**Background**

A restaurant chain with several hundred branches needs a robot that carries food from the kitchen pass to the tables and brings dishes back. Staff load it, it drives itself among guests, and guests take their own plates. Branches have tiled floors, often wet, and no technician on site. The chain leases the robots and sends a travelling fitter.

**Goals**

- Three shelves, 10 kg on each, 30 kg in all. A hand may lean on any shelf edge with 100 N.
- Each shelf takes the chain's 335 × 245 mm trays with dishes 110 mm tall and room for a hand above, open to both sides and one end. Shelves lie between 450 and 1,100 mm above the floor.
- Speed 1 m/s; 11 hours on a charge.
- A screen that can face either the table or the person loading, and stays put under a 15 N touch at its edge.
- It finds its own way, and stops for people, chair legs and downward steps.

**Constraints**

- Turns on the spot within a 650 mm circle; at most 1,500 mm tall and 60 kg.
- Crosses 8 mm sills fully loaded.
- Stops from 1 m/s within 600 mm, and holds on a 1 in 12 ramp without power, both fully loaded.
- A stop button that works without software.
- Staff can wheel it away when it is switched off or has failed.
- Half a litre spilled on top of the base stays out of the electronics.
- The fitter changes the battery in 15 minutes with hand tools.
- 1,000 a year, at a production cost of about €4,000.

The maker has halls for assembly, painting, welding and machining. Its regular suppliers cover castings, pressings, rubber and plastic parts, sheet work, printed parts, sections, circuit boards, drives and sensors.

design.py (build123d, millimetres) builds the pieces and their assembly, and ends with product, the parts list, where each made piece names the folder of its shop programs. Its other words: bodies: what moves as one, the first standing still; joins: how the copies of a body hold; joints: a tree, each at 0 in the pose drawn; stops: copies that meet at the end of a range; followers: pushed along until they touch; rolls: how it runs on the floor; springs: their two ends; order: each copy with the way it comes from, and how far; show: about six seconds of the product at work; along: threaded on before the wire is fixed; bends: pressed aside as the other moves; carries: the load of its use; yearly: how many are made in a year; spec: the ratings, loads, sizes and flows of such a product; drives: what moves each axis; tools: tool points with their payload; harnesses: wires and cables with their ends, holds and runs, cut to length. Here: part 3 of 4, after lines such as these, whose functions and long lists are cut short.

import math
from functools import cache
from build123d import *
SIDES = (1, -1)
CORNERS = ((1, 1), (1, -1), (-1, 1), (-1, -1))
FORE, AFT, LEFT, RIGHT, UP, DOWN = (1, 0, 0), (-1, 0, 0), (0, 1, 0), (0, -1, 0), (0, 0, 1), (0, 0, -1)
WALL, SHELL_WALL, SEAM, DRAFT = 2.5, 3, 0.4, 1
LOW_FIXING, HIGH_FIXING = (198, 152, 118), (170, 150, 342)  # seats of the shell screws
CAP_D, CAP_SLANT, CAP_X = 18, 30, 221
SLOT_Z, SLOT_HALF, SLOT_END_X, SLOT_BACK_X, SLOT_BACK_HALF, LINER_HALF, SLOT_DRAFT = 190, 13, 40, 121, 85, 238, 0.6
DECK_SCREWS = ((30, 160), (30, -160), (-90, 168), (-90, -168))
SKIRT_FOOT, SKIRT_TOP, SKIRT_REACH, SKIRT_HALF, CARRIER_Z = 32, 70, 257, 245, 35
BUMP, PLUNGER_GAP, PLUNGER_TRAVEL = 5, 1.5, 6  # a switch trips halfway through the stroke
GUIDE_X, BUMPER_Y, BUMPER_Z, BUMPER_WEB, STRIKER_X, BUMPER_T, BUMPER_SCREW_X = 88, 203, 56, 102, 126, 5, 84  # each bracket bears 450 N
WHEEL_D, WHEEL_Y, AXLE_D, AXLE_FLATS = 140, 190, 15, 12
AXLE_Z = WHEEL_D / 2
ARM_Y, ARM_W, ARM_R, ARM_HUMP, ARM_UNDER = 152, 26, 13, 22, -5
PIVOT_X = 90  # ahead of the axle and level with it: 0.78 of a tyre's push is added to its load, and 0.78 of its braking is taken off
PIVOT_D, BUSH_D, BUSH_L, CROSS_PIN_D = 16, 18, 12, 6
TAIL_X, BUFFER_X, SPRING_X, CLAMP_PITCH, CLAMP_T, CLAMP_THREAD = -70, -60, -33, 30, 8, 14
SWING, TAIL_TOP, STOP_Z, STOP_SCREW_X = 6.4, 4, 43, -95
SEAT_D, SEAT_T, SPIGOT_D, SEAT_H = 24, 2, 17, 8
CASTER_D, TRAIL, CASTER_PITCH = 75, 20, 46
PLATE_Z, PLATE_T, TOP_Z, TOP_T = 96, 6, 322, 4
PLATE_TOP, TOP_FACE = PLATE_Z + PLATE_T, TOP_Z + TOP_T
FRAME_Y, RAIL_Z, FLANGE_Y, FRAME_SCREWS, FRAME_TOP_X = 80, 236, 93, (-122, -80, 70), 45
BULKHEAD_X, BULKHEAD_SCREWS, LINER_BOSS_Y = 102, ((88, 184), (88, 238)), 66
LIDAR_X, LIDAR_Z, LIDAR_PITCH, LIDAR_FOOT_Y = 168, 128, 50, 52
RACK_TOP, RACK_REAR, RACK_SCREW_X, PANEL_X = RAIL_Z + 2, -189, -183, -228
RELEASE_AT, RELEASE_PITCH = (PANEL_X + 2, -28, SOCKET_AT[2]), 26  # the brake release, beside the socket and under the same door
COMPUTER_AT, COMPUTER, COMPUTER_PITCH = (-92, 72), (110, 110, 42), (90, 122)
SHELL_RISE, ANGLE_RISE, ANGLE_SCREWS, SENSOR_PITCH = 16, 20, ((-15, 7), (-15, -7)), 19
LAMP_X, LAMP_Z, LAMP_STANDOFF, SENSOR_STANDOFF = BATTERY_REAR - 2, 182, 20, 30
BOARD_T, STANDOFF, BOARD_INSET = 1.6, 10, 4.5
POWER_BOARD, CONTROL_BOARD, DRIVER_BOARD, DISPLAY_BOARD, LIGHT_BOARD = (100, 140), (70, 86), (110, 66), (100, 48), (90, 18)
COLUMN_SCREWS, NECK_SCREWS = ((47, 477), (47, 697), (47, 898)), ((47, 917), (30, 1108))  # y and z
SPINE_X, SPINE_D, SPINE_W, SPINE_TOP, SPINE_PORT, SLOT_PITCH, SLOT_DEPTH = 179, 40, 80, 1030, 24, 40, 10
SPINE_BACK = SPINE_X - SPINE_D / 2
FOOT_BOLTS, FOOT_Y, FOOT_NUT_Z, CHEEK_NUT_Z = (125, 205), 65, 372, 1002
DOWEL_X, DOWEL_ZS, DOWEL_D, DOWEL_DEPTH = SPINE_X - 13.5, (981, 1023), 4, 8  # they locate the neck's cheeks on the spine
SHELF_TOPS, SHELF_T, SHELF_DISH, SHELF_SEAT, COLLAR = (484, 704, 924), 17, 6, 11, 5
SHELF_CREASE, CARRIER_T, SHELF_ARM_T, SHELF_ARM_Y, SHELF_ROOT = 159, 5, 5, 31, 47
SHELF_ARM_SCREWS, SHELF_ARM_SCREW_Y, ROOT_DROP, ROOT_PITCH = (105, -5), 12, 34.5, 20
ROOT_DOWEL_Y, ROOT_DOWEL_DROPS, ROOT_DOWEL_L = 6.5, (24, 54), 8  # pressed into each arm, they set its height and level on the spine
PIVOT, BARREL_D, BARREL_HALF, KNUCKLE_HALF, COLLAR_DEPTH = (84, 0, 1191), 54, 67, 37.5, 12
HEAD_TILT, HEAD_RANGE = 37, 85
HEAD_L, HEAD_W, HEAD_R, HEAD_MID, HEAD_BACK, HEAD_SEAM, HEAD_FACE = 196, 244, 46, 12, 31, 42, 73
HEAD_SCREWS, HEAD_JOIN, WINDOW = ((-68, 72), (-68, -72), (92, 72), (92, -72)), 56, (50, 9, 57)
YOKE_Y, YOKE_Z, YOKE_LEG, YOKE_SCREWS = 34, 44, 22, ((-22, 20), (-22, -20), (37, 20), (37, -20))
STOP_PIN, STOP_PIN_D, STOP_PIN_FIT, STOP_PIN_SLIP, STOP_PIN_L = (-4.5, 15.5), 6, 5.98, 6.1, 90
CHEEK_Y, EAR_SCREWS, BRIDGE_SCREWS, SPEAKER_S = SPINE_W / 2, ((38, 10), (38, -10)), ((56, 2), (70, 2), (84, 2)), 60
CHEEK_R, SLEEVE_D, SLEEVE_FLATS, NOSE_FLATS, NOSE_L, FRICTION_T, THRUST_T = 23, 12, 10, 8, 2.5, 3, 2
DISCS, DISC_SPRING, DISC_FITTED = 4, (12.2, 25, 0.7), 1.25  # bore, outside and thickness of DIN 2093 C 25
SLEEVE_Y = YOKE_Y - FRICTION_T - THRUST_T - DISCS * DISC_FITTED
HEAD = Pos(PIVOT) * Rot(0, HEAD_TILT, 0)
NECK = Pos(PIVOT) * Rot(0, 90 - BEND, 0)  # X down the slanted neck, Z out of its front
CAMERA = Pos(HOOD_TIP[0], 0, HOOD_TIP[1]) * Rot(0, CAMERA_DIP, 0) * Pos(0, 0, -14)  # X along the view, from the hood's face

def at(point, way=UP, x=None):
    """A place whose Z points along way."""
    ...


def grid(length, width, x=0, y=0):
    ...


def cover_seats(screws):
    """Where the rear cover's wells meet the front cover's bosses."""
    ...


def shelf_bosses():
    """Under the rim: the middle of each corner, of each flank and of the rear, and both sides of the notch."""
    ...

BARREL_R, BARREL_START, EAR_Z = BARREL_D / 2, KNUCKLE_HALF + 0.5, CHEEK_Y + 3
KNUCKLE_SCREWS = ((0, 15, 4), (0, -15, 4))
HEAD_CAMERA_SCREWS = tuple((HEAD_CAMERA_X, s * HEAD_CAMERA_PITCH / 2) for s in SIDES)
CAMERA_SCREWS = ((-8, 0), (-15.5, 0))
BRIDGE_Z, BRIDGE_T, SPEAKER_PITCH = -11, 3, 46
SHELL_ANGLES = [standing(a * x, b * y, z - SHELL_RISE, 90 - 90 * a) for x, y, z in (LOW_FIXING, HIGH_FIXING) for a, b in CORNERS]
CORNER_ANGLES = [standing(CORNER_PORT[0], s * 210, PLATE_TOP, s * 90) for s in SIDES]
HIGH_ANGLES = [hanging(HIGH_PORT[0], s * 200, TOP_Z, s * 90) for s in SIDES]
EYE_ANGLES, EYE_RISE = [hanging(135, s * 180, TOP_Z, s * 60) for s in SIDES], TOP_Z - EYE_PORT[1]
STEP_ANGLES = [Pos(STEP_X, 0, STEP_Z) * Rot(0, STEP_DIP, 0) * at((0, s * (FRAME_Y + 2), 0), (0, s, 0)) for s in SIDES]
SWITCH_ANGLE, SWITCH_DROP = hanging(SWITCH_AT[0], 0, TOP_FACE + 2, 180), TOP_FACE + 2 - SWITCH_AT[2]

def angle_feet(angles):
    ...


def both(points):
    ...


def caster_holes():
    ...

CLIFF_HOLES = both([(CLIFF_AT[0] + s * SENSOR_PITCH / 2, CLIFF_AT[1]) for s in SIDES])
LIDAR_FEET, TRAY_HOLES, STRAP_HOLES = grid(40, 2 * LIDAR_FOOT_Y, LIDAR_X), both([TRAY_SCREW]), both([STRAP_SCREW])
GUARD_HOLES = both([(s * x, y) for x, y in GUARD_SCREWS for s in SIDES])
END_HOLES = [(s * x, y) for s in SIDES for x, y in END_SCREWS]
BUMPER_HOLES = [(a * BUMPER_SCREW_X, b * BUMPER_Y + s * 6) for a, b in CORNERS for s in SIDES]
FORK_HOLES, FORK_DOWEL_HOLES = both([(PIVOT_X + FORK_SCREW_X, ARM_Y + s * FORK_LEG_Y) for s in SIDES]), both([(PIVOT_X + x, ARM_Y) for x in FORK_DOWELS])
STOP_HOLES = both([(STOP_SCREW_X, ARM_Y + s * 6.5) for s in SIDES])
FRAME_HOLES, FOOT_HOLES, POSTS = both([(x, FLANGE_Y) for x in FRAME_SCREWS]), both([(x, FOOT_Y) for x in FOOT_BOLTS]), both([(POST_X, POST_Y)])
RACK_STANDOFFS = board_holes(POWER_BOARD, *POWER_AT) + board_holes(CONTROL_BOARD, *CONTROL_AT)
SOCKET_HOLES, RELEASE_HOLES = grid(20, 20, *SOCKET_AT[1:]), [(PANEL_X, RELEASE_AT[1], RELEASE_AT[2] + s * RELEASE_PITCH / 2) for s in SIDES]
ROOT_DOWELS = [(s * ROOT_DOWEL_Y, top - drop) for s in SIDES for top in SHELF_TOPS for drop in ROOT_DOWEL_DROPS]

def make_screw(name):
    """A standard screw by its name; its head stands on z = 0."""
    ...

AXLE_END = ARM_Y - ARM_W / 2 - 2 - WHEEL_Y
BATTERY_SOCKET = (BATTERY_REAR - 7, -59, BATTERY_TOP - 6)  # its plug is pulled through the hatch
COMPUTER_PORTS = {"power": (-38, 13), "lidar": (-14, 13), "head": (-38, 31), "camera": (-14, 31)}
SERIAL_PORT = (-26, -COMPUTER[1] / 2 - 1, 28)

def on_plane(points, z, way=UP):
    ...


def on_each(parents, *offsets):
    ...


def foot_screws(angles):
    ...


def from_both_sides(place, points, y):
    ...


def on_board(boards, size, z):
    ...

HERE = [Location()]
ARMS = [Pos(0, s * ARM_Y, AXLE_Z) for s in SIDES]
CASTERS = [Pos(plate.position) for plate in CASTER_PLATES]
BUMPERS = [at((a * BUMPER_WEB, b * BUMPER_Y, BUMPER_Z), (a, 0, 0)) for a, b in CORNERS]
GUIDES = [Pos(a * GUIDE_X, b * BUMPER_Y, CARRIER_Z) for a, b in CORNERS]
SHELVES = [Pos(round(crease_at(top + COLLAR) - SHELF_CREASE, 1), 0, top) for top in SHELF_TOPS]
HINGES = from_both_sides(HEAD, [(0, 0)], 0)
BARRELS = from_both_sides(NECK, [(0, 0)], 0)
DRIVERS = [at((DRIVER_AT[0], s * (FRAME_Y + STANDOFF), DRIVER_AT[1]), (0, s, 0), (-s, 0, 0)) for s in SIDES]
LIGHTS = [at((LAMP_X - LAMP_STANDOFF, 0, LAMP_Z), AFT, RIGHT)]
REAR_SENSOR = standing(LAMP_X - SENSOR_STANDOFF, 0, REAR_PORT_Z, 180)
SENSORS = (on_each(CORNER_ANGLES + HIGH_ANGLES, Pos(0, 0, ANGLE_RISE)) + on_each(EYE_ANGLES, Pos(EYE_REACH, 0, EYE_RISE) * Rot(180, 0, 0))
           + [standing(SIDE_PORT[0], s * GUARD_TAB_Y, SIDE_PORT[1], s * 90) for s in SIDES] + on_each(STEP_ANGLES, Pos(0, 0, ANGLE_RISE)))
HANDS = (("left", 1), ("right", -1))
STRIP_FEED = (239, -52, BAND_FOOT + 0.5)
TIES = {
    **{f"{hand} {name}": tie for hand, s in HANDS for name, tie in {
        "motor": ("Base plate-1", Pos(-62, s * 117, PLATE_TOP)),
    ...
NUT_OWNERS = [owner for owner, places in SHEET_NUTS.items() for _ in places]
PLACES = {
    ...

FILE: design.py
    "Screw cap": [at((a * CAP_X, b * LOW_FIXING[1], LOW_FIXING[2]), (a, 0, 0), (0, b, 0)) for a, b in CORNERS],
    "Slot nut": [at((SPINE_X, s * (SPINE_W / 2 - 3), z), (0, s, 0), UP) for z in (FOOT_NUT_Z, CHEEK_NUT_Z) for s in SIDES],
    "Root nut": [at((SPINE_BACK + 3, s * SLOT_PITCH / 2, top - ROOT_DROP), AFT, UP) for top in SHELF_TOPS for s in SIDES],
    "Root dowel": [at((SPINE_BACK - SHELF_ARM_T, y, z), FORE) for y, z in ROOT_DOWELS],
    "Shelf": SHELVES, "Shelf mat": on_each(SHELVES, Pos(0, 0, -SHELF_DISH)), "Shelf carrier": on_each(SHELVES, Pos(0, 0, -SHELF_SEAT - CARRIER_T)),
    "Shelf arm left": [Pos(0, 0, top) for top in SHELF_TOPS], "Shelf arm right": [Pos(0, 0, top) for top in SHELF_TOPS],
    "Carrier nut": on_each(SHELVES, *on_plane(both([(x, SHELF_ARM_SCREW_Y) for x in SHELF_ARM_SCREWS]), -SHELF_SEAT)),
    "Neck cheek": [Pos(0, s * (CHEEK_Y + 1.5)) for s in SIDES], "Neck bridge": [NECK], "Speaker": [NECK * at((SPEAKER_S, 0, BRIDGE_Z), DOWN)], "Depth camera": [CAMERA],
    "Barrel end left": BARRELS[:1], "Barrel end right": BARRELS[1:], "Stop collar": [BARRELS[1] * Pos(0, 0, BARREL_HALF)],
    "Stop button": [BARRELS[1] * Pos(0, 0, BARREL_HALF + 2)], "Stop nut": [BARRELS[1] * at((0, 0, BARREL_HALF - WALL), DOWN)],
    **{name: [HEAD] for name in ("Head back", "Head bezel", "Head yoke", "Screen", "Head camera", "Knuckle front", "Knuckle rear")},
    "Cheek dowel": from_both_sides(Location(), [(DOWEL_X, z) for z in DOWEL_ZS], CHEEK_Y - DOWEL_DEPTH),
    "Head window": [HEAD * at((HEAD_MID - HEAD_L / 2 + 2.3, 0, WINDOW[2]), AFT)],
    "Hinge sleeve": on_each(HINGES, Pos(0, 0, SLEEVE_Y)), "Hinge washer": on_each(HINGES, Pos(0, 0, EAR_Z)), "Thrust washer": on_each(HINGES, Pos(0, 0, SLEEVE_Y + DISCS * DISC_FITTED)),
    "Disc spring": on_each(HINGES, *(at((0, 0, SLEEVE_Y + (k + k % 2) * DISC_FITTED), DOWN if k % 2 else UP) for k in range(DISCS))),
    "Friction washer": on_each(HINGES, Pos(0, 0, YOKE_Y - FRICTION_T), Pos(0, 0, CHEEK_Y - FRICTION_T)), "Stop pin": [HEAD * at((STOP_PIN[0], -STOP_PIN_L / 2, STOP_PIN[1]), LEFT)],
    "Serving board": [SHELVES[2] * Pos(-12, 0, 1.5 - SHELF_DISH)], "Serving tray": [SHELVES[1] * Pos(-27, 0, 1.5 - SHELF_DISH)],
    "Bowl": [SHELVES[2] * Pos(-85, 0, 21.5 - SHELF_DISH), SHELVES[1] * Pos(-35, -40, 4.5 - SHELF_DISH), SHELVES[1] * Pos(60, 20, 4.5 - SHELF_DISH)],
}

# Every screw in a metal thread has a locking patch. The clamp screws are tightened to 4 N m.
SCREWS = {
    "Caster screw": ("ISO4762 M6x8", on_plane(caster_holes(), PLATE_Z - 2.5, DOWN)),
    "Fork screw": ("ISO4762 M6x20", on_plane(FORK_HOLES, PLATE_TOP)),
    "Clamp screw": ("ISO4762 M6x20", on_each(ARMS, *(at((s * CLAMP_PITCH / 2, 0, -AXLE_FLATS / 2 - CLAMP_T), DOWN) for s in SIDES))),
    "Travel screw": ("ISO4762 M5x8", on_plane(STOP_HOLES, PLATE_Z - 3, DOWN)),
    "Lower seat screw": ("ISO4762 M4x16", on_each(PLACES["Spring seat"][:2], Pos(0, 0, SEAT_H))),
    "Upper seat screw": ("ISO4762 M4x12", on_each(PLACES["Spring seat"][2:], Pos(0, 0, SEAT_H))),
    "Guard screw": ("ISO4762 M4x6", on_plane(GUARD_HOLES, PLATE_TOP + 2)),
    "Bumper screw": ("ISO4762 M5x12", on_plane(BUMPER_HOLES, PLATE_TOP)),
    "Bumper stop screw": ("ISO4762 M6x10", on_plane(END_HOLES, PLATE_Z - BUMPER_T, DOWN)),
    "Guide screw": ("ISO7380 M4x10", on_each(GUIDES, at((0, 0, -2), DOWN))),
    "Tray screw": ("ISO4762 M5x8", on_plane(TRAY_HOLES, PLATE_TOP + 2)),
    "Strap screw": ("ISO4762 M5x10", on_plane(STRAP_HOLES, PLATE_TOP + 4)),
    "Frame screw": ("ISO4762 M5x8", on_plane(FRAME_HOLES, PLATE_TOP + 2)),
    "Front frame screw": ("ISO7380 M4x6", from_both_sides(Location(), BULKHEAD_SCREWS, FRAME_Y + 2)),
    "Liner screw": ("TAPPING 2.9x9.5", [at((BULKHEAD_X - 2, s * LINER_BOSS_Y, SLOT_Z), AFT) for s in SIDES]),
    "Lidar screw": ("ISO4762 M3x8", on_plane(grid(LIDAR_PITCH, LIDAR_PITCH, LIDAR_X), LIDAR_Z - 2, DOWN)),
    "Low bracket screw": ("ISO4762 M4x8", foot_screws(SHELL_ANGLES[:4] + CORNER_ANGLES) + on_plane(LIDAR_FEET, PLATE_TOP + 2)),
    "High bracket screw": ("ISO7380 M4x6", foot_screws(SHELL_ANGLES[4:] + HIGH_ANGLES + EYE_ANGLES) + on_plane(angle_feet([SWITCH_ANGLE]), TOP_FACE + 2)),
    "Nose bracket screw": ("ISO7380 M4x6", foot_screws(STEP_ANGLES)),
    "Sensor screw": ("ISO4762 M2x10", on_each(SENSORS, *(at((7, s * SENSOR_PITCH / 2, 0), FORE) for s in SIDES))),
    "Rear sensor screw": ("ISO7380 M3x12", [REAR_SENSOR * at((7, s * SENSOR_PITCH / 2, 0), FORE) for s in SIDES]),
    "Cliff screw": ("ISO7380 M3x12", on_plane(CLIFF_HOLES, PLATE_TOP + 7)),
    "Post screw": ("ISO4762 M5x16", on_plane(POSTS, PLATE_Z, DOWN) + on_plane(POSTS, TOP_FACE)),
    "Top screw": ("ISO4762 M4x8", on_plane(both([(FRAME_TOP_X, FOOT_Y)]), TOP_FACE)),
    "Rack screw": ("ISO7380 M4x6", on_plane(both([(RACK_SCREW_X, FLANGE_Y)]), RACK_TOP)),
    "Rack board screw": ("ISO4762 M3x6", on_plane(RACK_STANDOFFS, RAIL_Z + STANDOFF + BOARD_T)),
    "Driver screw": ("ISO4762 M3x6", on_board(DRIVERS, DRIVER_BOARD, BOARD_T)),
    "Light screw": ("ISO4762 M3x6", on_board(LIGHTS, LIGHT_BOARD, BOARD_T)),
    "Computer screw": ("ISO7380 M4x6", on_plane(grid(*COMPUTER_PITCH, *COMPUTER_AT), RACK_TOP + 2)),
    "Fan screw": ("ISO4762 M3x20", on_plane(grid(50, 50, *COMPUTER_AT), RACK_TOP + COMPUTER[2] + 15)),
    "Socket screw": ("ISO7380 M3x6", [at((PANEL_X - 2, y, z), AFT) for y, z in SOCKET_HOLES]),
    "Release screw": ("ISO7380 M3x6", [at(hole, AFT) for hole in RELEASE_HOLES]),
    "Spine screw": ("ISO4762 M8x25", on_plane(both([(SPINE_X, SPINE_PORT)]), TOP_Z, DOWN)),
    "Foot bolt": ("ISO4762 M8x20", on_plane(FOOT_HOLES, TOP_FACE + 4)),
    "Foot screw": ("ISO7380 M6x12", from_both_sides(Location(), [(SPINE_X, FOOT_NUT_Z + s * SLOT_PITCH / 2) for s in SIDES], SPINE_W / 2 + 4)),
    "Cheek screw": ("ISO7380 M6x12", from_both_sides(Location(), [(SPINE_X, CHEEK_NUT_Z + s * SLOT_PITCH / 2) for s in SIDES], CHEEK_Y + 3)),
    "Root screw": ("ISO7380 M6x14", on_each(PLACES["Root nut"], *(Pos(s * ROOT_PITCH / 2, 0, 3 + SHELF_ARM_T) for s in SIDES))),
    "Carrier screw": ("ISO7380 M5x12", on_each(PLACES["Carrier nut"], at((0, 0, -CARRIER_T - SHELF_ARM_T), DOWN))),
    "Shelf screw": ("TAPPING 2.9x13", on_each(SHELVES, *on_plane(shelf_bosses(), -SHELF_SEAT - CARRIER_T, DOWN))),
    "Deck screw": ("TAPPING 4.2x16", on_plane(DECK_SCREWS, TOP_Z, DOWN)),
    "Shell screw": ("ISO7380 M4x8", [at((a * (x + WALL), s * y, z), (a, 0, 0)) for a in SIDES for x, y, z in (LOW_FIXING, HIGH_FIXING) for s in SIDES]),
    "Column screw": ("TAPPING 2.9x9.5", [at((x - WALL, y, z), AFT) for x, y, z in cover_seats(COLUMN_SCREWS)]),
    "Neck screw": ("TAPPING 2.9x9.5", [at((x - WALL, y, z), AFT) for x, y, z in cover_seats(NECK_SCREWS)]),
    "Bridge screw": ("ISO7380 M3x6", from_both_sides(NECK, BRIDGE_SCREWS, CHEEK_Y + 3)),
    "Speaker screw": ("ISO7380 M3x6", on_each(PLACES["Speaker"], *(Pos(0, s * SPEAKER_PITCH / 2, 3) for s in SIDES))),
    "Camera screw": ("ISO7380 M3x8", from_both_sides(CAMERA, CAMERA_SCREWS, CHEEK_Y + 3)),
    "Barrel screw": ("ISO7380 M3x6", from_both_sides(NECK, EAR_SCREWS, EAR_Z + WALL)),
    "Hinge screw": ("ISO7380 M5x12", on_each(PLACES["Hinge washer"], Pos(0, 0, 1.2))),
    "Head camera screw": ("TAPPING 2.9x9.5", on_each([HEAD], *on_plane(HEAD_CAMERA_SCREWS, HEAD_JOIN - 2, DOWN))),
    "Yoke screw": ("TAPPING 2.9x13", on_each([HEAD], *on_plane(YOKE_SCREWS, YOKE_Z + 3))),
    "Display screw": ("TAPPING 2.9x9.5", on_board(PLACES["Display board"], DISPLAY_BOARD, BOARD_T)),
    "Bezel screw": ("TAPPING 2.9x9.5", on_each([HEAD], *on_plane(HEAD_SCREWS, HEAD_JOIN - WALL, DOWN))),
    "Knuckle screw": ("TAPPING 2.9x9.5", [HEAD * at((WALL, y, z), FORE) for _, y, z in KNUCKLE_SCREWS]),
}
PLACES.update({name: places for name, (_, places) in SCREWS.items()})


def copies(name, piece=None):
    piece = piece or make_screw(SCREWS[name][0])
    return [place * piece for place in PLACES.get(name, HERE)]


# ---------------------------------------------------------------- the product
COVER, SOFT_COVER = ("PC-ABS", "#e6e8ec plastic"), ("silicone", "#e6e8ec plastic")
ACETAL, BOARD = ("acetal (POM)", "black plastic"), ("FR4", "green plastic")
SHEET, PLATE, TURNED = ("steel DC01", "zinc steel"), ("mild steel S235", "zinc steel"), ("free-cutting steel 11SMnPb30", "zinc steel")
BLACK_SHEET, BLACK_STEEL = ("steel DC01", "#232527 paint"), ("mild steel S235", "#232527 paint")

MADE = {
    "Front shell": COVER,
    "Rear shell": COVER,
    "Hatch": COVER,
    "Screw cap": SOFT_COVER,
    "Light bar": ("PC", "#4df2d2 plastic"),
    "Slot liner": ("PC", "#12c98a plastic"),
    "Deck surround": COVER,
    "Deck tray": ("PC-ABS", "#3a3d40 plastic"),
    "Skirt carrier": ("ABS", "#3f4245 plastic"),
    "Skirt": ("TPE", "#3f4245 plastic"),
    "Column front": COVER,
    "Column rear": COVER,
    "Neck front": COVER,
    "Neck rear": COVER,
    "Neck disc": ("PC", "#7a6655 plastic"),
    "Shelf": ("PC-ABS", "#5c666b plastic"),
    "Shelf mat": ("silicone", "#4c5254 plastic"),
    "Shelf carrier": ("aluminium 5052-H32", "#2b2e30 paint"),
    "Shelf arm left": BLACK_STEEL,
    "Shelf arm right": BLACK_STEEL,
    "Barrel end left": COVER,
    "Barrel end right": COVER,
    "Stop collar": ("PC-ABS", "#e09a12 plastic"),
    "Knuckle front": COVER,
    "Knuckle rear": COVER,
    "Head back": COVER,
    "Head bezel": COVER,
    "Head window": ("acrylic", "black plastic"),
    "Head yoke": PLATE,
    "Neck cheek": BLACK_STEEL,
    "Neck bridge": SHEET,
    "Hinge sleeve": TURNED,
    "Friction washer": ACETAL,
    "Swing arm": ("aluminium 6061-T6", "aluminium"),
    "Axle clamp": PLATE,
    "Pivot fork": ("aluminium 6061-T6", "aluminium"),
    "Pivot pin": TURNED,
    "Spring seat": ACETAL,
    "Guide bush": ("brass C360", "brass"),
    "Wheel spring": ("spring steel", "blackened steel"),
    "Bumper spring": ("stainless steel 304", "stainless steel"),
    "Travel stop": PLATE,
    "Wheel guard left": SHEET,
    "Wheel guard right": SHEET,
    "Bumper bracket": PLATE,
    "Shell bracket": SHEET,
    "Sensor bracket": SHEET,
    "Long sensor bracket": SHEET,
    "Thrust washer": ("stainless steel 304", "stainless steel"),
    "Switch bracket": SHEET,
    "Base plate": BLACK_STEEL,
    "Top plate": BLACK_STEEL,
    "Side frame left": BLACK_SHEET,
    "Side frame right": BLACK_SHEET,
    "Front frame": BLACK_SHEET,
    "Battery tray": BLACK_SHEET,
    "Battery strap": SHEET,
    "Battery pad": ("foam", "black foam"),
    "Lidar bracket": ("aluminium 5052-H32", "aluminium"),
    "Rack": BLACK_SHEET,
    "Post": ("aluminium 6063-T6", "aluminium"),
    "Spine": ("aluminium 6063-T6", "aluminium"),
    "Column foot left": PLATE,
    "Column foot right": PLATE,
    "Power board": BOARD,
    "Control board": BOARD,
    "Driver board": BOARD,
    "Display board": BOARD,
    "Light board": BOARD,
    "Charge door": SOFT_COVER,
    "Bumper stop": PLATE,
}


def thread(d, start, end, male=False, pitch=None):
    return {"male": male, "d": d, "pitch": pitch or {3: 0.5, 4: 0.7, 6: 1, 8: 1.25}[d], "from": start, "to": end}


HUB_MOTOR = "hub servo motor 5.5 inch, 24 V 150 W, direct drive, with tyre, two 6002-2RS bearings, 1024-line encoder and spring-applied brake 3 N m, 0.25 A"
CASTER = "swivel castor 75 mm, polyurethane, ball races, plate 60 x 60"
PLUNGER_SWITCH = "plunger limit switch M8, 5 V 0.1 A, trips after 1 mm of its 6 mm travel"
BOUGHT = {
    "Motor stator": {"bought": HUB_MOTOR, "material": "steel", "finish": "steel", "grams": 1210},
    "Motor rotor": {"bought": HUB_MOTOR, "material": "aluminium", "finish": "black paint", "grams": 950},
    "Tyre": {"bought": HUB_MOTOR, "material": "rubber", "finish": "black rubber", "grams": 230},
    "Motor encoder": {"bought": HUB_MOTOR, "finish": "green plastic", "grams": 15},
    "Brake magnet": {"bought": HUB_MOTOR, "material": "steel", "finish": "zinc steel", "grams": 280},
    "Brake disc": {"bought": HUB_MOTOR, "material": "steel", "finish": "steel", "grams": 60},
    "Hub bearing inner": {"bought": HUB_MOTOR, "material": "steel", "finish": "steel", "grams": 12},
    "Hub bearing outer": {"bought": HUB_MOTOR, "material": "steel", "finish": "steel", "grams": 18},
    "Caster plate": {"bought": CASTER, "material": "steel", "finish": "zinc steel", "grams": 140},
    "Caster fork": {"bought": CASTER, "material": "steel", "finish": "blackened steel", "grams": 140},
    "Caster wheel": {"bought": CASTER, "finish": "black plastic", "grams": 120},
    "Arm bush": {"bought": f"flanged polymer plain bush {PIVOT_D} x {BUSH_D} x {BUSH_L}", "material": "acetal (POM)", "finish": "#d8cf9a plastic", "grams": 1.2},
    "Cross pin": {"bought": "slotted spring pin ISO 8752, 6 x 28", "material": "spring steel", "finish": "blackened steel", "grams": 4},
    "Foot nut": {"bought": "ISO7040 M8"},
    "Buffer": {"bought": "self-adhesive rubber buffer 10 x 5", "material": "rubber", "finish": "black rubber", "grams": 0.5},
    "Bumper buffer": {"bought": "rubber buffer 25 x 15, 55 Shore A, with M6 x 10 stud", "material": "rubber NR", "finish": "black rubber", "grams": 18,
                      "threads": [thread(6, (0, 0, 0), (0, 0, -10), True)]},
    "Bumper switch": {"bought": PLUNGER_SWITCH, "finish": "black plastic", "grams": 7, "threads": [thread(8, (0, 0, -BUMPER_T), (0, 0, 8), True, 0.75)]},
    "Bumper plunger": {"bought": PLUNGER_SWITCH, "finish": "steel", "grams": 3},
    "Bumper nut": {"bought": "panel nut M8 x 0.75", "material": "brass", "finish": "steel", "grams": 1.5, "threads": [thread(8, (0, 0, 0), (0, 0, 3), pitch=0.75)]},
    "Battery": {"bought": "lithium-ion battery pack 7S 25.2 V 30 Ah with protection board (BMS), thermistor and XT60 socket", "finish": "#2558a8 plastic", "grams": 6000},
    "Lidar": {"bought": "2D lidar 20 m, USB, 5 V 2 W", "finish": "black plastic", "grams": 260,
              "threads": [thread(3, (x, y, 0), (x, y, 8)) for x, y in grid(LIDAR_PITCH, LIDAR_PITCH)]},
    "Range sensor": {"bought": "time-of-flight distance sensor module 1.3 m, 25 degree cone, pulse-width output, 5 V 0.15 W", "finish": "black plastic", "grams": 4},
    **{name: {"bought": "time-of-flight distance sensor module 0.5 m, 25 degree cone, pulse-width output, 5 V 0.15 W", "finish": "black plastic", "grams": 4}
       for name in ("Cliff sensor", "Rear sensor")},
    "Light strip": {"bought": "self-adhesive side-view LED strip 8 mm, green, 120 LEDs a metre, 5 V 2.5 W, with leads", "finish": "white plastic", "grams": 12},
    "Release switch": {"bought": "panel slide switch, two changeover contacts, 30 V 3 A", "finish": "black plastic", "grams": 8,
                       "threads": [thread(3, (0, s * RELEASE_PITCH / 2, 0), (0, s * RELEASE_PITCH / 2, -2)) for s in SIDES]},
    "Main switch": {"bought": "SWITCH rocker", "finish": "#1f3a55 plastic"},
    "Charge socket": {"bought": "flanged circular socket, 2 poles, 30 V 10 A", "finish": "steel", "grams": 25},
    "Computer": {"bought": "embedded navigation computer with Wi-Fi, 12 V 18 W", "material": "aluminium", "finish": "black paint", "grams": 850,
                 "threads": [thread(3, (x, y, COMPUTER[2]), (x, y, COMPUTER[2] - 8)) for x, y in grid(50, 50)]},
    "Fan": {"bought": "fan 60 x 15, 12 V 1 W", "finish": "black plastic", "grams": 40},
    "Rack standoff": {"bought": "STANDOFF M3x10"}, "Driver standoff": {"bought": "STANDOFF M3x10"},
    "Lamp standoff": {"bought": f"STANDOFF M3x{LAMP_STANDOFF}"}, "Sensor standoff": {"bought": f"STANDOFF M3x{SENSOR_STANDOFF}"},
    "Tie mount": {"bought": "self-adhesive cable tie mount 14 x 14", "material": "PA6", "finish": "white plastic", "grams": 0.5},
    **{name: {"bought": f"double T-slot nut M6 with spring ball, slot 8, {pitch} pitch", "material": "steel", "finish": "zinc steel", "grams": grams,
              "threads": [thread(6, (s * pitch / 2, 0, 0), (s * pitch / 2, 0, -5)) for s in SIDES]}
       for name, pitch, grams in (("Slot nut", SLOT_PITCH, 26), ("Root nut", ROOT_PITCH, 16))},
    "Cable bush": {"bought": "snap-in cable grommet for a 30 mm hole in a 4 mm panel", "material": "PA6", "finish": "black plastic", "grams": 1},
    "Carrier nut": {"bought": "CLINCH M5"}, "Sheet nut": {"bought": "CLINCH M4"}, "Socket nut": {"bought": "CLINCH M3"},
    "Stop pin": {"bought": f"ground shaft {STOP_PIN_D} h6 x {STOP_PIN_L}, chamfered", "material": "hardened shaft steel", "finish": "steel", "grams": 20},
    "Cheek dowel": {"bought": f"ISO2338 {DOWEL_D}x12"}, "Fork dowel": {"bought": f"ISO2338 {DOWEL_D}x12"}, "Root dowel": {"bought": f"ISO2338 {DOWEL_D}x{ROOT_DOWEL_L}"},
    "Disc spring": {"bought": "disc spring DIN 2093 C 25, 25 x 12.2 x 0.7, free height 1.6", "material": "spring steel", "finish": "blackened steel", "grams": 2},
    "Hinge washer": {"bought": "large washer ISO 7093, 5.3 x 15 x 1.2", "material": "steel", "finish": "zinc steel", "grams": 1.5},
    "Head camera": {"bought": "wide-angle camera module, USB, 5 V 0.8 W", "finish": "black plastic", "grams": 6},
    "Speaker": {"bought": "speaker 28 x 38, 8 ohm 2 W, with JST PH socket", "finish": "black plastic", "grams": 18},
    "Depth camera": {"bought": "stereo depth camera module, USB, 5 V 2 W", "finish": "black plastic", "grams": 50,
                     "threads": [thread(3, (x, s * CHEEK_Y, z), (x, s * (CHEEK_Y - 7), z)) for x, z in CAMERA_SCREWS for s in SIDES]},
    "Stop button": {"bought": "emergency stop switch 16 mm, short body, two break contacts, 30 V 1 A, with JST PH socket", "finish": "#c4161c plastic", "grams": 20,
                    "threads": [thread(16, (0, 0, 0), (0, 0, -19), True, 1)]},
    "Stop nut": {"bought": "panel nut M16 x 1", "finish": "black plastic", "grams": 1, "threads": [thread(16, (0, 0, 0), (0, 0, 3), pitch=1)]},
    "Screen": {"bought": "9.2 inch touch display with bonded cover glass and a USB controller for picture and touch, 5 V 4 W", "finish": "#0d1013 plastic", "grams": 520},
    "Serving board": {"bought": "wooden serving board 300 x 200", "material": "acacia", "finish": "acacia", "grams": 800, "prop": True},
    "Serving tray": {"bought": "serving tray 335 x 245", "finish": "#231c1b plastic", "grams": 300, "prop": True},
    "Bowl": {"bought": "side dish bowl 90", "finish": "#dcd6c8 plastic", "grams": 120, "prop": True},
}


def all_of(*names):
    return [f"{name}-{k + 1}" for name in names for k in range(len(PLACES.get(name, HERE)))]


def share(k, shares, *names):
    """The k-th of so many equal shares of each piece's copies."""
    return [copy for name in names for n in [len(all_of(name)) // shares] for copy in all_of(name)[k * n:(k + 1) * n]]


def place_of(copy):
    name, _, number = copy.rpartition("-")
    return PLACES.get(name, HERE)[int(number) - 1]


def spot(place, *point):
    return [round(v, 2) for v in (place * Pos(*point)).position]


def heading(place, way=UP):
    return [round(v, 5) for v in (place * Pos(way)).position - place.position]


def mounts_on(*owners):
    return [f"Tie mount-{k + 1}" for k, (owner, _) in enumerate(TIES.values()) if owner in owners]


def put(what, way=None, travel=60):
    what = what if isinstance(what, list) else [what] if what[0] == "@" or what[-1].isdigit() else all_of(what)
    return [{"put": what, **({"from": way, "travel": travel} if way else {})}]


def run_in(what, travel=25, way=UP):
    """Each copy comes in along its own axis; those that point one way share a step."""
    steps = {}
    for copy in all_of(what) if isinstance(what, str) else what:
        steps.setdefault(tuple(v + 0.0 for v in heading(place_of(copy), way)), []).append(copy)
    return [{"put": names, "from": direction, "travel": travel} for direction, names in steps.items()]


def with_nuts(copy):
    """A sheet piece, and the clinch nuts that are pressed into it."""
    return put(copy) + run_in([f"Sheet nut-{k}" for k, owner in enumerate(NUT_OWNERS, 1) if owner == copy], 10)


def aside(name, *steps):
    return [{"group": name, "steps": sum(steps, [])}]


FIXED_HUB, TURNING_HUB = ("Motor stator", "Motor encoder", "Brake magnet", "Hub bearing inner"), ("Motor rotor", "Tyre", "Brake disc", "Hub bearing outer")
SHELF_ARMS = all_of("Shelf arm left", "Shelf arm right")


def fit_sensor(k):
    return run_in([f"Range sensor-{k + 1}"], 15, FORE) + run_in(share(k, len(SENSORS), "Sensor screw"), 14)


def fit_drive(k):
    """On the bench an arm is pinned into its fork and takes its motor; the fork's dowels then go up into the base plate."""
    hand, s = HANDS[k]

    def mine(*names):
        return share(k, 2, *names)

    return (aside(f"{hand} drive", put(mine("Swing arm")), run_in(mine("Arm bush")), put(mine("Pivot fork"), UP), put(mine("Pivot pin"), RIGHT), put(mine("Cross pin"), DOWN, 35),
                  run_in(mine("Fork dowel")), put(mine(*FIXED_HUB, *TURNING_HUB), (0, s, 0), 40),
                  put(mine("Axle clamp"), DOWN), run_in(mine("Clamp screw")), put(f"Spring seat-{k + 1}", UP), run_in(mine("Lower seat screw")))
            + put(f"@{hand} drive", DOWN, 120) + run_in(mine("Fork screw")))


def fit_guard(k):
    hand, _ = HANDS[k]
    return (put(f"Wheel spring-{k + 1}", UP)
            + aside(f"{hand} guard", with_nuts(f"Wheel guard {hand}-1"), put(f"Spring seat-{k + 3}", DOWN), run_in(share(k, 2, "Upper seat screw")), fit_sensor(6 + k),
                    run_in(mounts_on(f"Wheel guard {hand}-1")))
            + put(f"@{hand} guard", UP, 80) + run_in(share(k, 2, "Guard screw")))


def fit_caster(k):
    """A screw that lies over the trailing wheel comes in from behind it, and the fork is swivelled clear of the driver."""
    def way_in(copy):
        out = place_of(copy).position - CASTERS[k].position
        return [(0, 0, -9), (round(out.X * 1.1), round(out.Y * 1.1), 0), (0, 0, -100)] if abs(out.Y) < 1 and out.X < 0 else [(0, 0, -100)]

    return put(share(k, 4, "Caster plate", "Caster fork", "Caster wheel"), DOWN, 100) + [{"put": [copy], "path": way_in(copy)} for copy in share(k, 4, "Caster screw")]


def fit_bumper(k):
    """On the bench, a bracket pushes its spring into the skirt's cradle, and its guide bush then keeps both there."""
    return (aside(f"bumper {k + 1}", put(f"Bumper bracket-{k + 1}"), run_in(share(k, 4, "Bumper switch", "Bumper plunger"), 50, DOWN), run_in(share(k, 4, "Bumper nut"), 30),
                  run_in(share(k, 4, "Bumper spring"), 30))
            + put(f"@bumper {k + 1}", heading(BUMPERS[k], DOWN), 40) + put(f"Guide bush-{k + 1}", DOWN) + run_in(share(k, 4, "Guide screw")))


def fit_hinge(k):
    hand, s = HANDS[k]
    inner, outer = share(k, 2, "Friction washer")
    return (aside(f"{hand} hinge", put(f"Hinge sleeve-{k + 1}"), *(put(copy, (0, s, 0), 25) for copy in share(k, 2, "Disc spring", "Thrust washer") + [inner]))
            + put(f"@{hand} hinge", (0, -s, 0), 15) + put(outer, (0, s, 0), 15))


def screw_cheek(k):
    """The sleeve is keyed in the cheek, and is backed from inside while the knuckle is still off."""
    return run_in(share(k, 2, "Hinge washer")) + run_in(share(k, 2, "Hinge screw"))


def fit_side_frame(k):
    hand, s = HANDS[k]
    return (aside(f"{hand} frame", with_nuts(f"Side frame {hand}-1"), run_in(share(k, 2, "Driver standoff"), 15, DOWN), run_in(share(k, 2, "Driver board"), 40), run_in(share(k, 2, "Driver screw")),
                  run_in([f"Sensor bracket-{5 + k}"]), run_in(share(k, 2, "Nose bracket screw")), fit_sensor(8 + k), run_in(mounts_on(f"Side frame {hand}-1")))
            + put(f"@{hand} frame", UP, 150) + run_in(share(k, 2, "Frame screw")))


def fit_shell_brackets(k):
    return sum((aside(copy.lower(), with_nuts(copy)) + put(f"@{copy.lower()}", UP) for copy in share(k, 2, "Shell bracket")), [])


def fit_bumper_stop(k):
    return aside(f"bumper stop {k + 1}", put(f"Bumper stop-{k + 1}"), run_in(share(k, 2, "Bumper buffer"))) + put(f"@bumper stop {k + 1}", DOWN, 100)


def fit_shelf_arm(k):
    """It hangs on its dowels until its screws are in."""
    return aside(f"shelf arm {k + 1}", put(SHELF_ARMS[k]), run_in(share(k, len(SHELF_ARMS), "Root dowel"))) + put(f"@shelf arm {k + 1}", AFT)


def fit_shelf(k):
    return (aside(f"shelf {k + 1}", put(f"Shelf carrier-{k + 1}"), run_in(share(k, 3, "Carrier nut")), put(f"Shelf-{k + 1}", UP), run_in(share(k, 3, "Shelf screw")))
            + [{"put": [f"@shelf {k + 1}"], "path": [(0, 0, 1), (-320, 0, 0)]}] + run_in(share(k, 3, "Carrier screw")))


OUT_OF_SCREEN, DOWN_THE_NECK = heading(HEAD), heading(NECK, FORE)
ORDER = sum([
    # running gear and bumper, while the bare plate is easy to turn over
    put("Base plate"), put(all_of("Buffer")[:2], DOWN), fit_drive(0), fit_drive(1), fit_guard(0), fit_guard(1),
    *(aside(f"stop {k}", put(f"Travel stop-{k}"), put(f"Buffer-{k + 2}", UP)) + put(f"@stop {k}", DOWN) for k in (1, 2)), run_in("Travel screw"),
    put("Post", UP), run_in(share(0, 2, "Post screw")), run_in(mounts_on("Post-1", "Post-2")),
    *(fit_caster(k) for k in range(4)), fit_bumper_stop(0), fit_bumper_stop(1), run_in("Bumper stop screw"),
    aside("skirt", put("Skirt carrier"), put("Skirt", DOWN), *(fit_bumper(k) for k in range(4))), put("@skirt", DOWN, 100), run_in("Bumper screw"),
    # chassis
    put("Battery tray", UP, 100), run_in("Tray screw"),
    run_in(mounts_on("Base plate-1")), put("Cliff sensor", UP), run_in("Cliff screw"),
    aside("lidar", put("Lidar bracket"), put("Lidar", UP), run_in("Lidar screw")), put("@lidar", UP),
    fit_shell_brackets(0), put(share(0, 3, "Sensor bracket"), UP), run_in("Low bracket screw"), fit_sensor(0), fit_sensor(1), fit_side_frame(0), fit_side_frame(1),
    aside("liner", put("Slot liner"), put("Light strip", DOWN), run_in(mounts_on("Slot liner-1"))),
    aside("front", with_nuts("Front frame-1"), run_in(mounts_on("Front frame-1")), put("@liner", FORE, 100), run_in("Liner screw")),
    [{"put": ["@front"], "path": [(0, 0, 28), (260, 0, 0)]}], run_in("Front frame screw", 12),
    aside("rack", with_nuts("Rack-1"), run_in("Socket nut", 10), run_in("Rack standoff", 15, DOWN), put(all_of("Power board", "Control board"), UP), run_in("Rack board screw"), put("Computer", UP),
          run_in("Computer screw"), put("Fan", UP), run_in("Fan screw"), run_in("Charge socket"), run_in("Socket screw"),
          run_in("Release switch", 15, DOWN), run_in("Release screw"), run_in(mounts_on("Rack-1"))),
    put("@rack", AFT, 280), run_in("Rack screw"),
    # column
    aside("mast", put("Top plate"), put("Spine", UP), run_in("Spine screw", 30), put(all_of("Slot nut")[:2], UP, 700), put(all_of("Column foot left", "Column foot right"), UP, 720),
          run_in("Foot screw"), put("Cable bush", DOWN), fit_shell_brackets(1), put("Switch bracket", UP), put(share(1, 3, "Sensor bracket") + all_of("Long sensor bracket"), DOWN),
          run_in("High bracket screw"), *(fit_sensor(k) for k in range(2, 6)), run_in("Main switch"), run_in(mounts_on("Top plate-1"))),
    put("@mast", UP, 120), run_in(share(1, 2, "Post screw")), run_in("Top screw"), run_in("Foot bolt"), run_in("Foot nut", 15),
    put("Deck surround", UP, 720), run_in("Deck screw", 40),
    # A depth rod sets each nut from the spine's top, and its ball keeps it there.
    *(put(share(k, 3, "Root nut"), UP, 650) for k in range(3)), put(all_of("Slot nut")[2:], UP), *(fit_shelf_arm(k) for k in range(len(SHELF_ARMS))), run_in("Root screw", 20),
    # neck and head
    run_in("Cheek dowel"), put("Neck cheek-1", LEFT), run_in(share(0, 2, "Cheek screw")),
    aside("head", put("Head yoke"), put("Head back", heading(HEAD, DOWN), 80), run_in("Yoke screw"), run_in("Stop pin", 100), run_in("Display board"), run_in("Display screw"),
          run_in(mounts_on("Head yoke-1")), fit_hinge(0), fit_hinge(1)),
    put("@head", RIGHT, 20), screw_cheek(0), put("Neck cheek-2", RIGHT, 20), run_in(share(1, 2, "Cheek screw")), screw_cheek(1), run_in(mounts_on("Neck cheek-1", "Neck cheek-2")),
    [{"put": all_of("Knuckle front"), "path": [heading(HEAD, (30, 0, 0)), heading(HEAD, (0, 0, -90))]}], run_in("Depth camera", 40, FORE), run_in("Camera screw"),
    aside("bridge", put("Neck bridge"), run_in("Speaker"), run_in("Speaker screw"), run_in(mounts_on("Neck bridge-1"))), put("@bridge", heading(NECK, DOWN), 40), run_in("Bridge screw"),
    run_in("Knuckle rear", 45, AFT), run_in("Knuckle screw", 40),
    aside("stop button", put("Barrel end right"), put("Stop collar", RIGHT), put("Stop button", RIGHT), put("Stop nut", LEFT)),
    put("@stop button", RIGHT), put("Barrel end left", LEFT), run_in("Barrel screw"),
    aside("face", put("Head bezel"), run_in("Head window"), run_in("Head camera", 25, DOWN), run_in("Head camera screw"), put("Screen", OUT_OF_SCREEN)),
    put("@face", OUT_OF_SCREEN), run_in("Bezel screw", 40),
    # covers and shelves
    [{"put": all_of("Neck front"), "path": [(8, 0, 0), [130 * v for v in DOWN_THE_NECK]]}], put("Neck rear", AFT, 120), run_in("Neck screw", 70), put("Neck disc", AFT),
    [{"put": all_of("Column front"), "from": FORE, "travel": 100}], put("Column rear", AFT, 320), run_in("Column screw", 70),
    put("Deck tray", UP, 40), *(fit_shelf(k) for k in range(3)), put("Shelf mat", UP, 30),
    # The battery goes in last, the way it is changed.
    put("Battery", AFT, 260),
    aside("strap", put("Battery strap"), run_in(all_of("Lamp standoff", "Sensor standoff"), 35, DOWN), run_in(mounts_on("Battery strap-1")), run_in("Light board"), run_in("Light screw"),
          put("Rear sensor", AFT), run_in("Rear sensor screw"), put("Battery pad", FORE)),
    put("@strap", AFT), run_in("Strap screw"),
    aside("rear", put("Rear shell"), put("Light bar", FORE)), put("@rear", AFT, 280), put("Front shell", FORE, 280), run_in(all_of("Shell screw")[:6], 50),
    run_in("Screw cap", 30), put("Hatch", AFT, 100), run_in(all_of("Shell screw")[6:], 50), put("Charge door", AFT, 30),
    put(all_of("Serving board", "Serving tray"), UP, 30), put("Bowl", UP, 30),
], [])

BODIES = {
    "frame": [],
    **{f"{hand} arm": share(k, 2, "Swing arm", "Arm bush", "Axle clamp", "Clamp screw", "Lower seat screw", *FIXED_HUB) + [f"Spring seat-{k + 1}"] for k, (hand, _) in enumerate(HANDS)},
    **{f"{hand} wheel": share(k, 2, *TURNING_HUB) for k, (hand, _) in enumerate(HANDS)},
    **{f"{body} {k}": [f"{piece}-{k}"] for k in range(1, 5) for body, piece in (("fork", "Caster fork"), ("caster", "Caster wheel"), ("plunger", "Bumper plunger"))},
    "bumper": all_of("Skirt carrier", "Skirt"),
    "head": all_of("Head back", "Head bezel", "Head yoke", "Head window", "Screen", "Knuckle front", "Knuckle rear", "Display board", "Stop pin", "Yoke screw",
                   "Display screw", "Bezel screw", "Knuckle screw", "Head camera", "Head camera screw") + mounts_on("Head yoke-1"),
}

JOINTS = [
    # Each wheel rises 10 mm over a sill and drops 10 mm into a hollow; on a flat floor the arms stand at nought.
    *({"name": f"{hand} suspension", "type": "hinge", "on": "frame", "moves": f"{hand} arm", "at": (PIVOT_X, s * ARM_Y, AXLE_Z), "axis": LEFT, "range": (-SWING, SWING)} for hand, s in HANDS),
    *({"name": f"{hand} wheel", "type": "hinge", "on": f"{hand} arm", "moves": f"{hand} wheel", "at": (0, s * WHEEL_Y, AXLE_Z), "axis": LEFT} for hand, s in HANDS),
    *({"name": f"swivel {k}", "type": "hinge", "on": "frame", "moves": f"fork {k}", "at": spot(place, 0, 0, 85), "axis": UP} for k, place in enumerate(CASTERS, 1)),
    *({"name": f"caster {k}", "type": "hinge", "on": f"fork {k}", "moves": f"caster {k}", "at": spot(place, -TRAIL, 0, CASTER_D / 2), "axis": LEFT} for k, place in enumerate(CASTERS, 1)),
    {"name": "bumper", "type": "slide", "on": "frame", "moves": "bumper", "at": (0, 0, CARRIER_Z), "axis": FORE, "range": (-BUMP, BUMP)},  # it gives only along the way of travel
    *({"name": f"plunger {k}", "type": "slide", "on": "frame", "moves": f"plunger {k}", "at": spot(place, 0, 0, 0), "axis": heading(place), "range": (-PLUNGER_TRAVEL, 0)} for k, place in enumerate(BUMPERS, 1)),
    {"name": "head tilt", "type": "hinge", "on": "frame", "moves": "head", "at": PIVOT, "axis": LEFT, "range": (-HEAD_RANGE, 0), "holds_by": ["Friction washer-1", "Head yoke-1"]},
]

JOINS = [
    *([copy, f"Swing arm-{k + 1}", "press"] for k in range(2) for copy in share(k, 2, "Arm bush")),
    *([copy, f"Pivot fork-{k + 1}", "press"] for k in range(2) for copy in share(k, 2, "Fork dowel", "Cross pin")),
    *([f"Cross pin-{k}", f"Pivot pin-{k}", "press"] for k in (1, 2)),
    *([copy, arm, "press"] for k, arm in enumerate(SHELF_ARMS) for copy in share(k, len(SHELF_ARMS), "Root dowel")),
    *([copy, "Spine-1", "press"] for copy in all_of("Cheek dowel")),
    *([f"Buffer-{k}", owner, "glue"] for k, owner in enumerate(("Base plate-1", "Base plate-1", "Travel stop-1", "Travel stop-2"), 1)),
    *([f"Tie mount-{k}", owner, "glue"] for k, (owner, _) in enumerate(TIES.values(), 1)),
    *([f"Sheet nut-{k}", owner, "press"] for k, owner in enumerate(NUT_OWNERS, 1)),
    *([copy, "Rack-1", "press"] for copy in all_of("Rack standoff", "Socket nut")),
    *([copy, f"Side frame {hand}-1", "press"] for k, (hand, _) in enumerate(HANDS) for copy in share(k, 2, "Driver standoff")),
    *([copy, "Battery strap-1", "press"] for copy in all_of("Lamp standoff", "Sensor standoff")),
    *([copy, f"Shelf carrier-{k + 1}", "press"] for k in range(3) for copy in share(k, 3, "Carrier nut")),
    *([f"Shelf mat-{k}", f"Shelf-{k}", "rests"] for k in (1, 2, 3)),
    *([copy, owner, "press"] for k, owner in enumerate(("Front shell-1", "Rear shell-1")) for copy in share(k, 2, "Screw cap")),
    ["Battery pad-1", "Battery strap-1", "glue"], ["Skirt-1", "Skirt carrier-1", "overmould"], ["Deck tray-1", "Deck surround-1", "rests"], ["Main switch-1", "Switch bracket-1", "snap"],
    ["Charge door-1", "Hatch-1", "snap"], ["Cable bush-1", "Top plate-1", "snap"], ["Stop pin-1", "Head yoke-1", "press"], ["Light strip-1", "Slot liner-1", "glue"],
    ["Light bar-1", "Rear shell-1", "glue"], ["Neck disc-1", "Neck rear-1", "glue"], ["Screen-1", "Head bezel-1", "glue"], ["Head window-1", "Head bezel-1", "glue"],
    ["Serving board-1", "Shelf mat-3", "rests"], ["Serving tray-1", "Shelf mat-2", "rests"],
    ["Bowl-1", "Serving board-1", "rests"], ["Bowl-2", "Serving tray-1", "rests"], ["Bowl-3", "Serving tray-1", "rests"],
]

# ---------------------------------------------------------------- wiring
# Rails, all from the power board:
#   +24V   battery, 25.2 V, 20 A fuse; charged at 6 A through the charge lead, a 10 A fuse and diodes
#   VMOT   +24V through the relay, a 10 A fuse for each driver; 6 A each at rated power, when the phases carry 10 A. The control board switches its precharge, and reads it back.
#   +24V_AUX   behind the main switch, 1 A: the drivers' logic and encoders; through the brake release, while that stands at drive, it feeds the stop button as +24V_RUN
#   ENABLE   +24V_RUN through the stop button, 0.6 A: the relay's coil, the precharge, the brakes' switch, and each driver's gate supply
#   BRAKE   0.25 A to each brake's coil: from ENABLE while the control board calls for the relay, or from +24V by a 1 A fuse and the brake release
#   +12V   converter behind the main switch, 3 A: computer (which feeds lidar and depth camera over USB), fan, display board
#   +5V    converter behind the main switch, 1.5 A: control board, short-range sensors, light strip and rear lamp; 1.1 A in all
# Each hub motor: its driver's bridge, encoder input and brake output, by its motor lead; supplies, ENABLE, BRAKE and CAN by its drive lead.
# Range and cliff sensors, bumper switches: control board inputs, by the left and the right sensor loom; the rear sensor by the rear light lead.
# Stop button, by the neck and the column loom: one contact tells the control board. The other breaks ENABLE, with no software or delay: the gates go dead,
#   the relay opens, and springs close the brakes. They also do so when the robot is switched off or the pack cuts out.
#   Their 86 N stop it at 1.2 m/s2 loaded and 1.8 empty, and hold it loaded on a 1 in 12 ramp.
# Brake release, by the release lead: at free, one contact cuts the drives and the other lifts the brakes, also with the main switch off or the stop button in.
# Lidar, depth camera: the computer's USB ports. Screen, head camera, and the speaker's codec and amplifier: the display board's USB hub. Fan: +12V, by its own lead.
DRIVE_PINS, PHASES, LIGHT_PINS, SERIAL_PINS = ("+24V_AUX", "ENABLE", "VMOT", "GND", "CANH", "CANL", "BRAKE"), ("U", "V", "W"), ("+5V", "LAMPS"), ("GND", "TX", "RX")
ENCODER_PINS, BRAKE_PINS = ("+5V", "GND", "ENC_A", "ENC_B", "HALL_U", "HALL_V", "HALL_W"), ("GND", "BRAKE")
LINK_PINS = ("+5V", "GND", "CANH", "CANL", "RELAY", "STOP", "CHARGING", "BATTERY_LEVEL", "LIGHT", "MOTOR_LEVEL", "PRECHARGE")
RELEASE_PINS, REAR_SENSOR_PINS = ("+24V_AUX", "+24V_RUN", "+24V_RELEASE", "FREE"), ("+5V", "GND", "ASTERN")
COLUMN_PINS, USB_PINS = ("+12V", "GND", "+24V_RUN", "ENABLE", "STOP", "GND"), ("VBUS", "USB_N", "USB_P", "GND")
HEAD_PINS = (*COLUMN_PINS[:2], *USB_PINS, "SPEAKER_P", "SPEAKER_N")
SCREEN_PINS, HEAD_CAMERA_PINS = ("+5V", "GND", "SCREEN_N", "SCREEN_P", "GND"), ("+5V", "CAMERA_N", "CAMERA_P", "GND")
SENSOR_NETS, BUMPER_NETS = ("CORNER", "HIGH", "EYE", "SIDE", "STEP", "CLIFF"), ("FRONT", "REAR")
SIGNAL_COLOURS = ("white", "brown", "yellow", "green", "blue", "grey", "violet", "orange")


def sensor_pins(hand):
    return [net for name in SENSOR_NETS for net in ("+5V", "GND", f"{name}_{hand}")] + [net for name in BUMPER_NETS for net in ("GND", f"{name}_{hand}")]


def header(board, reference, **more):
    return {"board": board, "ref": reference, **more}


def plug(copy, by, point, out, row, **more):
    """An end on a bought unit, given in the unit's own frame."""
    place = place_of(copy)
    return {"on": copy, "by": by, "at": spot(place, *point), "out": heading(place, out), "row": heading(place, row), **more}


def computer_port(name, by="USB-A"):
    return plug("Computer-1", by, (COMPUTER[0] / 2 + 1, *COMPUTER_PORTS[name]), FORE, LEFT, keyed="labelled")


def tied(d, *names):
    """Ties round a bundle d across."""
    return {name: {"tie": f"Tie mount-{list(TIES).index(name) + 1}", "at": spot(TIES[name][1], 0, 0, 4.2 + d / 2), "along": heading(TIES[name][1], FORE)} for name in names}


def wires(nets, a, b, size, amps, first=1, first_b=1):
    """Pin to pin, from the first pin named at each end."""
    def colour(k, net):
        return "black" if net == "GND" else "red" if net.startswith(("+", "VMOT", "VBAT", "CHARGE")) else SIGNAL_COLOURS[(first + k - 1) % len(SIGNAL_COLOURS)]
    return [[net, f"{a}.{first + k}", f"{b}.{first_b + k}", f"{size} {colour(k, net)}", amps] for k, net in enumerate(nets)]


def harness(name, after, ends, holds, runs, wires=(), cables=(), covers=()):
    """Each run is one stretch, from an end or hold by its points to the next, and takes its free length from the cut list."""
    laid = [[run[0], length, *run[1:]] for run, length in zip(runs, CUT_LIST.get(name, [0] * len(runs)))]
    return {"name": name, "after": after, "ends": ends, "holds": holds, "wires": list(wires), "cables": list(cables),
            "runs": [{"via": run, "cover": covers[k]} if k in covers else run for k, run in enumerate(laid)]}


def drive_lead(k):
    hand, s = HANDS[k]
    round_the_rack = (0, s * 158, RAIL_Z - 6)
    runs = [["pwr", "rack front"], ["rack front", "rack drive"], ["rack drive", round_the_rack, "drv"]] if s > 0 else [["pwr", round_the_rack, "drv"]]
    ends = {"pwr": header("Power board-1", f"J{4 + k}", keyed="labelled"), "drv": header(f"Driver board-{k + 1}", "J1", keyed="labelled")}
    return harness(f"{hand.title()} drive lead", "Rack screw-2", ends, tied(6, "rack front", "rack drive") if s > 0 else {}, runs,
                   wires(DRIVE_PINS[:2], "pwr", "drv", "AWG22", 0.05) + wires((f"VMOT_{hand.upper()}>VMOT", "GND"), "pwr", "drv", "AWG16 silicone", 6.3, 3, 3)
                   + wires(DRIVE_PINS[4:6], "pwr", "drv", "AWG22", 0.05, 5, 5) + wires(DRIVE_PINS[6:], "pwr", "drv", "AWG22", 0.3, 7, 7),
                   covers=dict.fromkeys(range(len(runs)), "twisted"))


def motor_lead(k):
    hand, s = HANDS[k]
    tie, driver = f"{hand} motor", f"Driver board-{k + 1}"
    return harness(f"{hand.title()} motor lead", "Front frame screw-4",
                   {"hub": plug(f"Motor stator-{k + 1}", "mould", (0, 0, AXLE_END), DOWN, FORE), "phases": header(driver, "J2"), "encoder": header(driver, "J3")}, tied(7, tie),
                   [["hub", (4, s * 108, 80), (-12, s * 116, 106), tie], [tie, (-84, s * 106, 116), (-50, s * 96, 120), "phases"], [tie, (-82, s * 117, 128), (-50, s * 116, 152), "encoder"]],
                   wires(PHASES, "phases", "hub", "AWG16 silicone", 10) + wires(ENCODER_PINS, "encoder", "hub", "AWG28 silicone", 0.02, 1, 4)
                   + wires(BRAKE_PINS, "encoder", "hub", "AWG28 silicone", 0.3, 8, 11), covers={0: "braid"})


def sensor_loom(k):
    hand, s = HANDS[k]
    rack, post, rear, front, behind, ahead, nose, cliff, eye = (
        f"{hand} {name}" for name in ("rack", "post", "guard rear", "guard front", "rear bumper", "front bumper", "nose", "cliff", "eye"))
    units = [f"Range sensor-{2 * n + k + 1}" for n in range(5)] + [f"Cliff sensor-{k + 1}"]
    ends = {"ctl": header("Control board-1", f"J{2 + k}", keyed="labelled"),
            **{name: plug(unit, "JST GH 3", (3.5, 0, 6), UP, LEFT) for name, unit in zip(SENSOR_NETS, units)},
            **{name: plug(f"Bumper switch-{2 * n + k + 1}", "lead", (s * 6, 0, -15), (s, 0, 0), LEFT) for n, name in enumerate(BUMPER_NETS)}}
    trunk = [["ctl", "rack middle"], ["rack middle", rack]] if s > 0 else [["ctl", (-165, -105, 275), rack]]
    runs = [[rack, post], [post, rear], [rear, front], [rear, "fork"], *trunk, ["fork", "HIGH"], ["fork", eye], [eye, (112, s * 198, 305), (139, s * 193, 285), "EYE"], [rear, (-25, s * 215, 172), "SIDE"],
            [rear, (-34, s * 190, 168), behind], [behind, (-80, s * 221, 98), "REAR"], [rear, ahead], [ahead, (80, s * 221, 98), "FRONT"], [front, (90, s * 195, 162), "CORNER"],
            [eye, (110, s * 142, 308), nose], [nose, (203, s * 130, 298), "STEP"], [rack, (-184, s * 150, 226), cliff], [cliff, (-203, s * 112, 120), "CLIFF"]]
    pins, leads = sensor_pins(hand.upper()), []
    for name in SENSOR_NETS + BUMPER_NETS:
        leads += wires(pins[len(leads):][:3 if name in SENSOR_NETS else 2], "ctl", name, "AWG28", 0.03, len(leads) + 1)
    holds = {**tied(5, rack, post, rear, *(["rack middle"] if s > 0 else [])), **tied(3, front), **tied(2, behind, ahead, nose, cliff, eye),
             "fork": {"at": (-18, s * 188, 250), "along": UP}}
    covers = {**dict.fromkeys(range(4), "tape"), **{n: "sleeve" for n, run in enumerate(runs) if run[-1] in BUMPER_NETS}}
    return harness(f"{hand.title()} sensor loom", "Foot nut-4", ends, holds, runs, leads, covers=covers)


def usb_cable(a, b, amps=0.4):
    return [{"kind": "USB cable", "d": 3.2, "from": a, "to": b, "amps": amps}]


def usb_cores(a, b, first, first_b):
    cores = [[net, str(first + k), str(first_b + k), colour, 0.02] for k, (net, colour) in enumerate(zip(USB_PINS, ("red", "white", "green", "black")))]
    return [{"kind": "USB cable", "d": 3.2, "from": a, "to": b, "cores": cores}]


def neck_plug(mate, out):
    """One half of the pair at which column and neck part."""
    return {"by": "Micro-Fit 2x5", "mates": f"{mate}.neck", "at": (SPINE_X + 5, -27, 1076), "out": out, "row": LEFT}


# Free length of each run, in its harness's order
CUT_LIST = {
    "Link": [55],
    "Serial lead": [85],
    "Computer lead": [80],
    "Fan lead": [65],
    "Charge lead": [75, 100],
    "Battery lead": [60, 135, 130],
    "Switch lead": [105, 55],
    "Release lead": [65, 100],
    "Front light lead": [100, 90, 135, 65],
    "Rear light lead": [35, 135, 150, 55],
    "Lidar cable": [75, 90, 115],
    "Left drive lead": [85, 85, 110],
    "Right drive lead": [125],
    "Left motor lead": [125, 115, 145],
    "Right motor lead": [125, 140, 115],
    "Left sensor loom": [95, 85, 100, 105, 60, 145, 50, 125, 120, 105, 60, 140, 120, 140, 105, 110, 85, 135, 90],
    "Right sensor loom": [95, 85, 100, 105, 90, 50, 125, 120, 105, 60, 140, 120, 140, 105, 110, 85, 135, 90],
    "Camera cable": [145, 842, 105],
    "Column loom": [840, 130, 145],
    "Neck loom": [45, 145, 60, 55, 75, 80, 85],
    "Screen lead": [90],
    "Head camera lead": [115],
}
RACK_BUILT, UP_THE_SPINE = mounts_on("Rack-1")[-1], ((SPINE_BACK - 6, TOP_Z - 14), (SPINE_X, TOP_FACE + 10), (SPINE_X, SPINE_TOP - 10))
RELEASE_LUGS = {str(pin): spot(place_of("Release switch-1"), x, y, -15) for pin, (x, y) in enumerate(((3, 0), (3, 6), (-3, 0), (-3, -6)), 1)}
HARNESSES = [
    harness("Link", RACK_BUILT, {"pwr": header("Power board-1", "J7"), "ctl": header("Control board-1", "J1")}, {}, [["pwr", "ctl"]],
            wires(LINK_PINS[:2], "pwr", "ctl", "AWG24", 0.6) + wires(LINK_PINS[2:], "pwr", "ctl", "AWG26", 0.05, 3, 3)),
    harness("Serial lead", RACK_BUILT, {"ctl": header("Control board-1", "J4"), "pc": plug("Computer-1", "JST GH 3", SERIAL_PORT, RIGHT, FORE)}, {}, [["ctl", "pc"]],
            wires(SERIAL_PINS, "ctl", "pc", "AWG28", 0.01), covers={0: "twisted"}),
    harness("Computer lead", RACK_BUILT, {"pwr": header("Power board-1", "J6"), "pc": computer_port("power", "Micro-Fit 2x1")}, {}, [["pwr", (-20, 12, 275), "pc"]],
            wires(("+12V", "GND"), "pwr", "pc", "AWG22", 1.9)),
    harness("Fan lead", RACK_BUILT, {"pwr": header("Power board-1", "J9"), "fan": plug("Fan-1", "lead", (18, -30, 6), RIGHT, FORE)}, {}, [["pwr", "fan"]],
            wires(("+12V", "GND"), "pwr", "fan", "AWG24", 0.1)),
    harness("Charge lead", RACK_BUILT, {"pwr": header("Power board-1", "J3"), "in": plug("Charge socket-1", "solder", (0, 0, -14), DOWN, FORE, pitch=5)}, tied(5, "rack charge"),
            [["pwr", "rack charge"], ["rack charge", "in"]], wires(["CHARGE"], "pwr", "in", "AWG16 silicone", 6) + wires(["GND"], "pwr", "in", "AWG16 silicone", 6, 3, 2)),
    harness("Battery lead", "Foot nut-4", {"pwr": header("Power board-1", "J1"), "pack": plug("Battery-1", "XT60", BATTERY_SOCKET, UP, RIGHT, after="Strap screw-2")}, tied(9.2, "top supply", "top battery"),
            [["pwr", "top supply"], ["top supply", "top battery"], ["top battery", (-203, -58, 285), "pack"]], wires(("GND", "VBAT"), "pwr", "pack", "AWG12 silicone", 15)),
    harness("Switch lead", "Foot nut-4", {"pwr": header("Power board-1", "J2"), "switch": plug("Main switch-1", "spade 4.8", (0, 0, -14), DOWN, FORE, pitch=7)},
            tied(3.5, "top switch"), [["pwr", "top switch"], ["top switch", "switch"]], wires(("+24V_FUSED", "+24V_ON"), "pwr", "switch", "AWG20", 1.8)),
    harness("Release lead", RACK_BUILT, {"pwr": header("Power board-1", "J11"), "switch": plug("Release switch-1", "solder", (0, 0, -15), DOWN, FORE, pins=RELEASE_LUGS)},
            tied(3.5, "rack release"), [["pwr", "rack release"], ["rack release", (-170, -30, 268), "switch"]], wires(RELEASE_PINS, "pwr", "switch", "AWG24", 0.6)),
    harness("Front light lead", "Rack screw-2", {"pwr": header("Power board-1", "J10"), "lamp": plug("Light strip-1", "lead", STRIP_FEED, DOWN, LEFT)}, tied(2, "frame light", "front light", "liner"),
            [["pwr", "frame light"], ["frame light", (98, -60, 257), "front light"], ["front light", (112, STRIP_FEED[1], 175), "liner"], ["liner", (228, STRIP_FEED[1], 152), "lamp"]],
            wires(LIGHT_PINS, "pwr", "lamp", "AWG26", 0.5)),
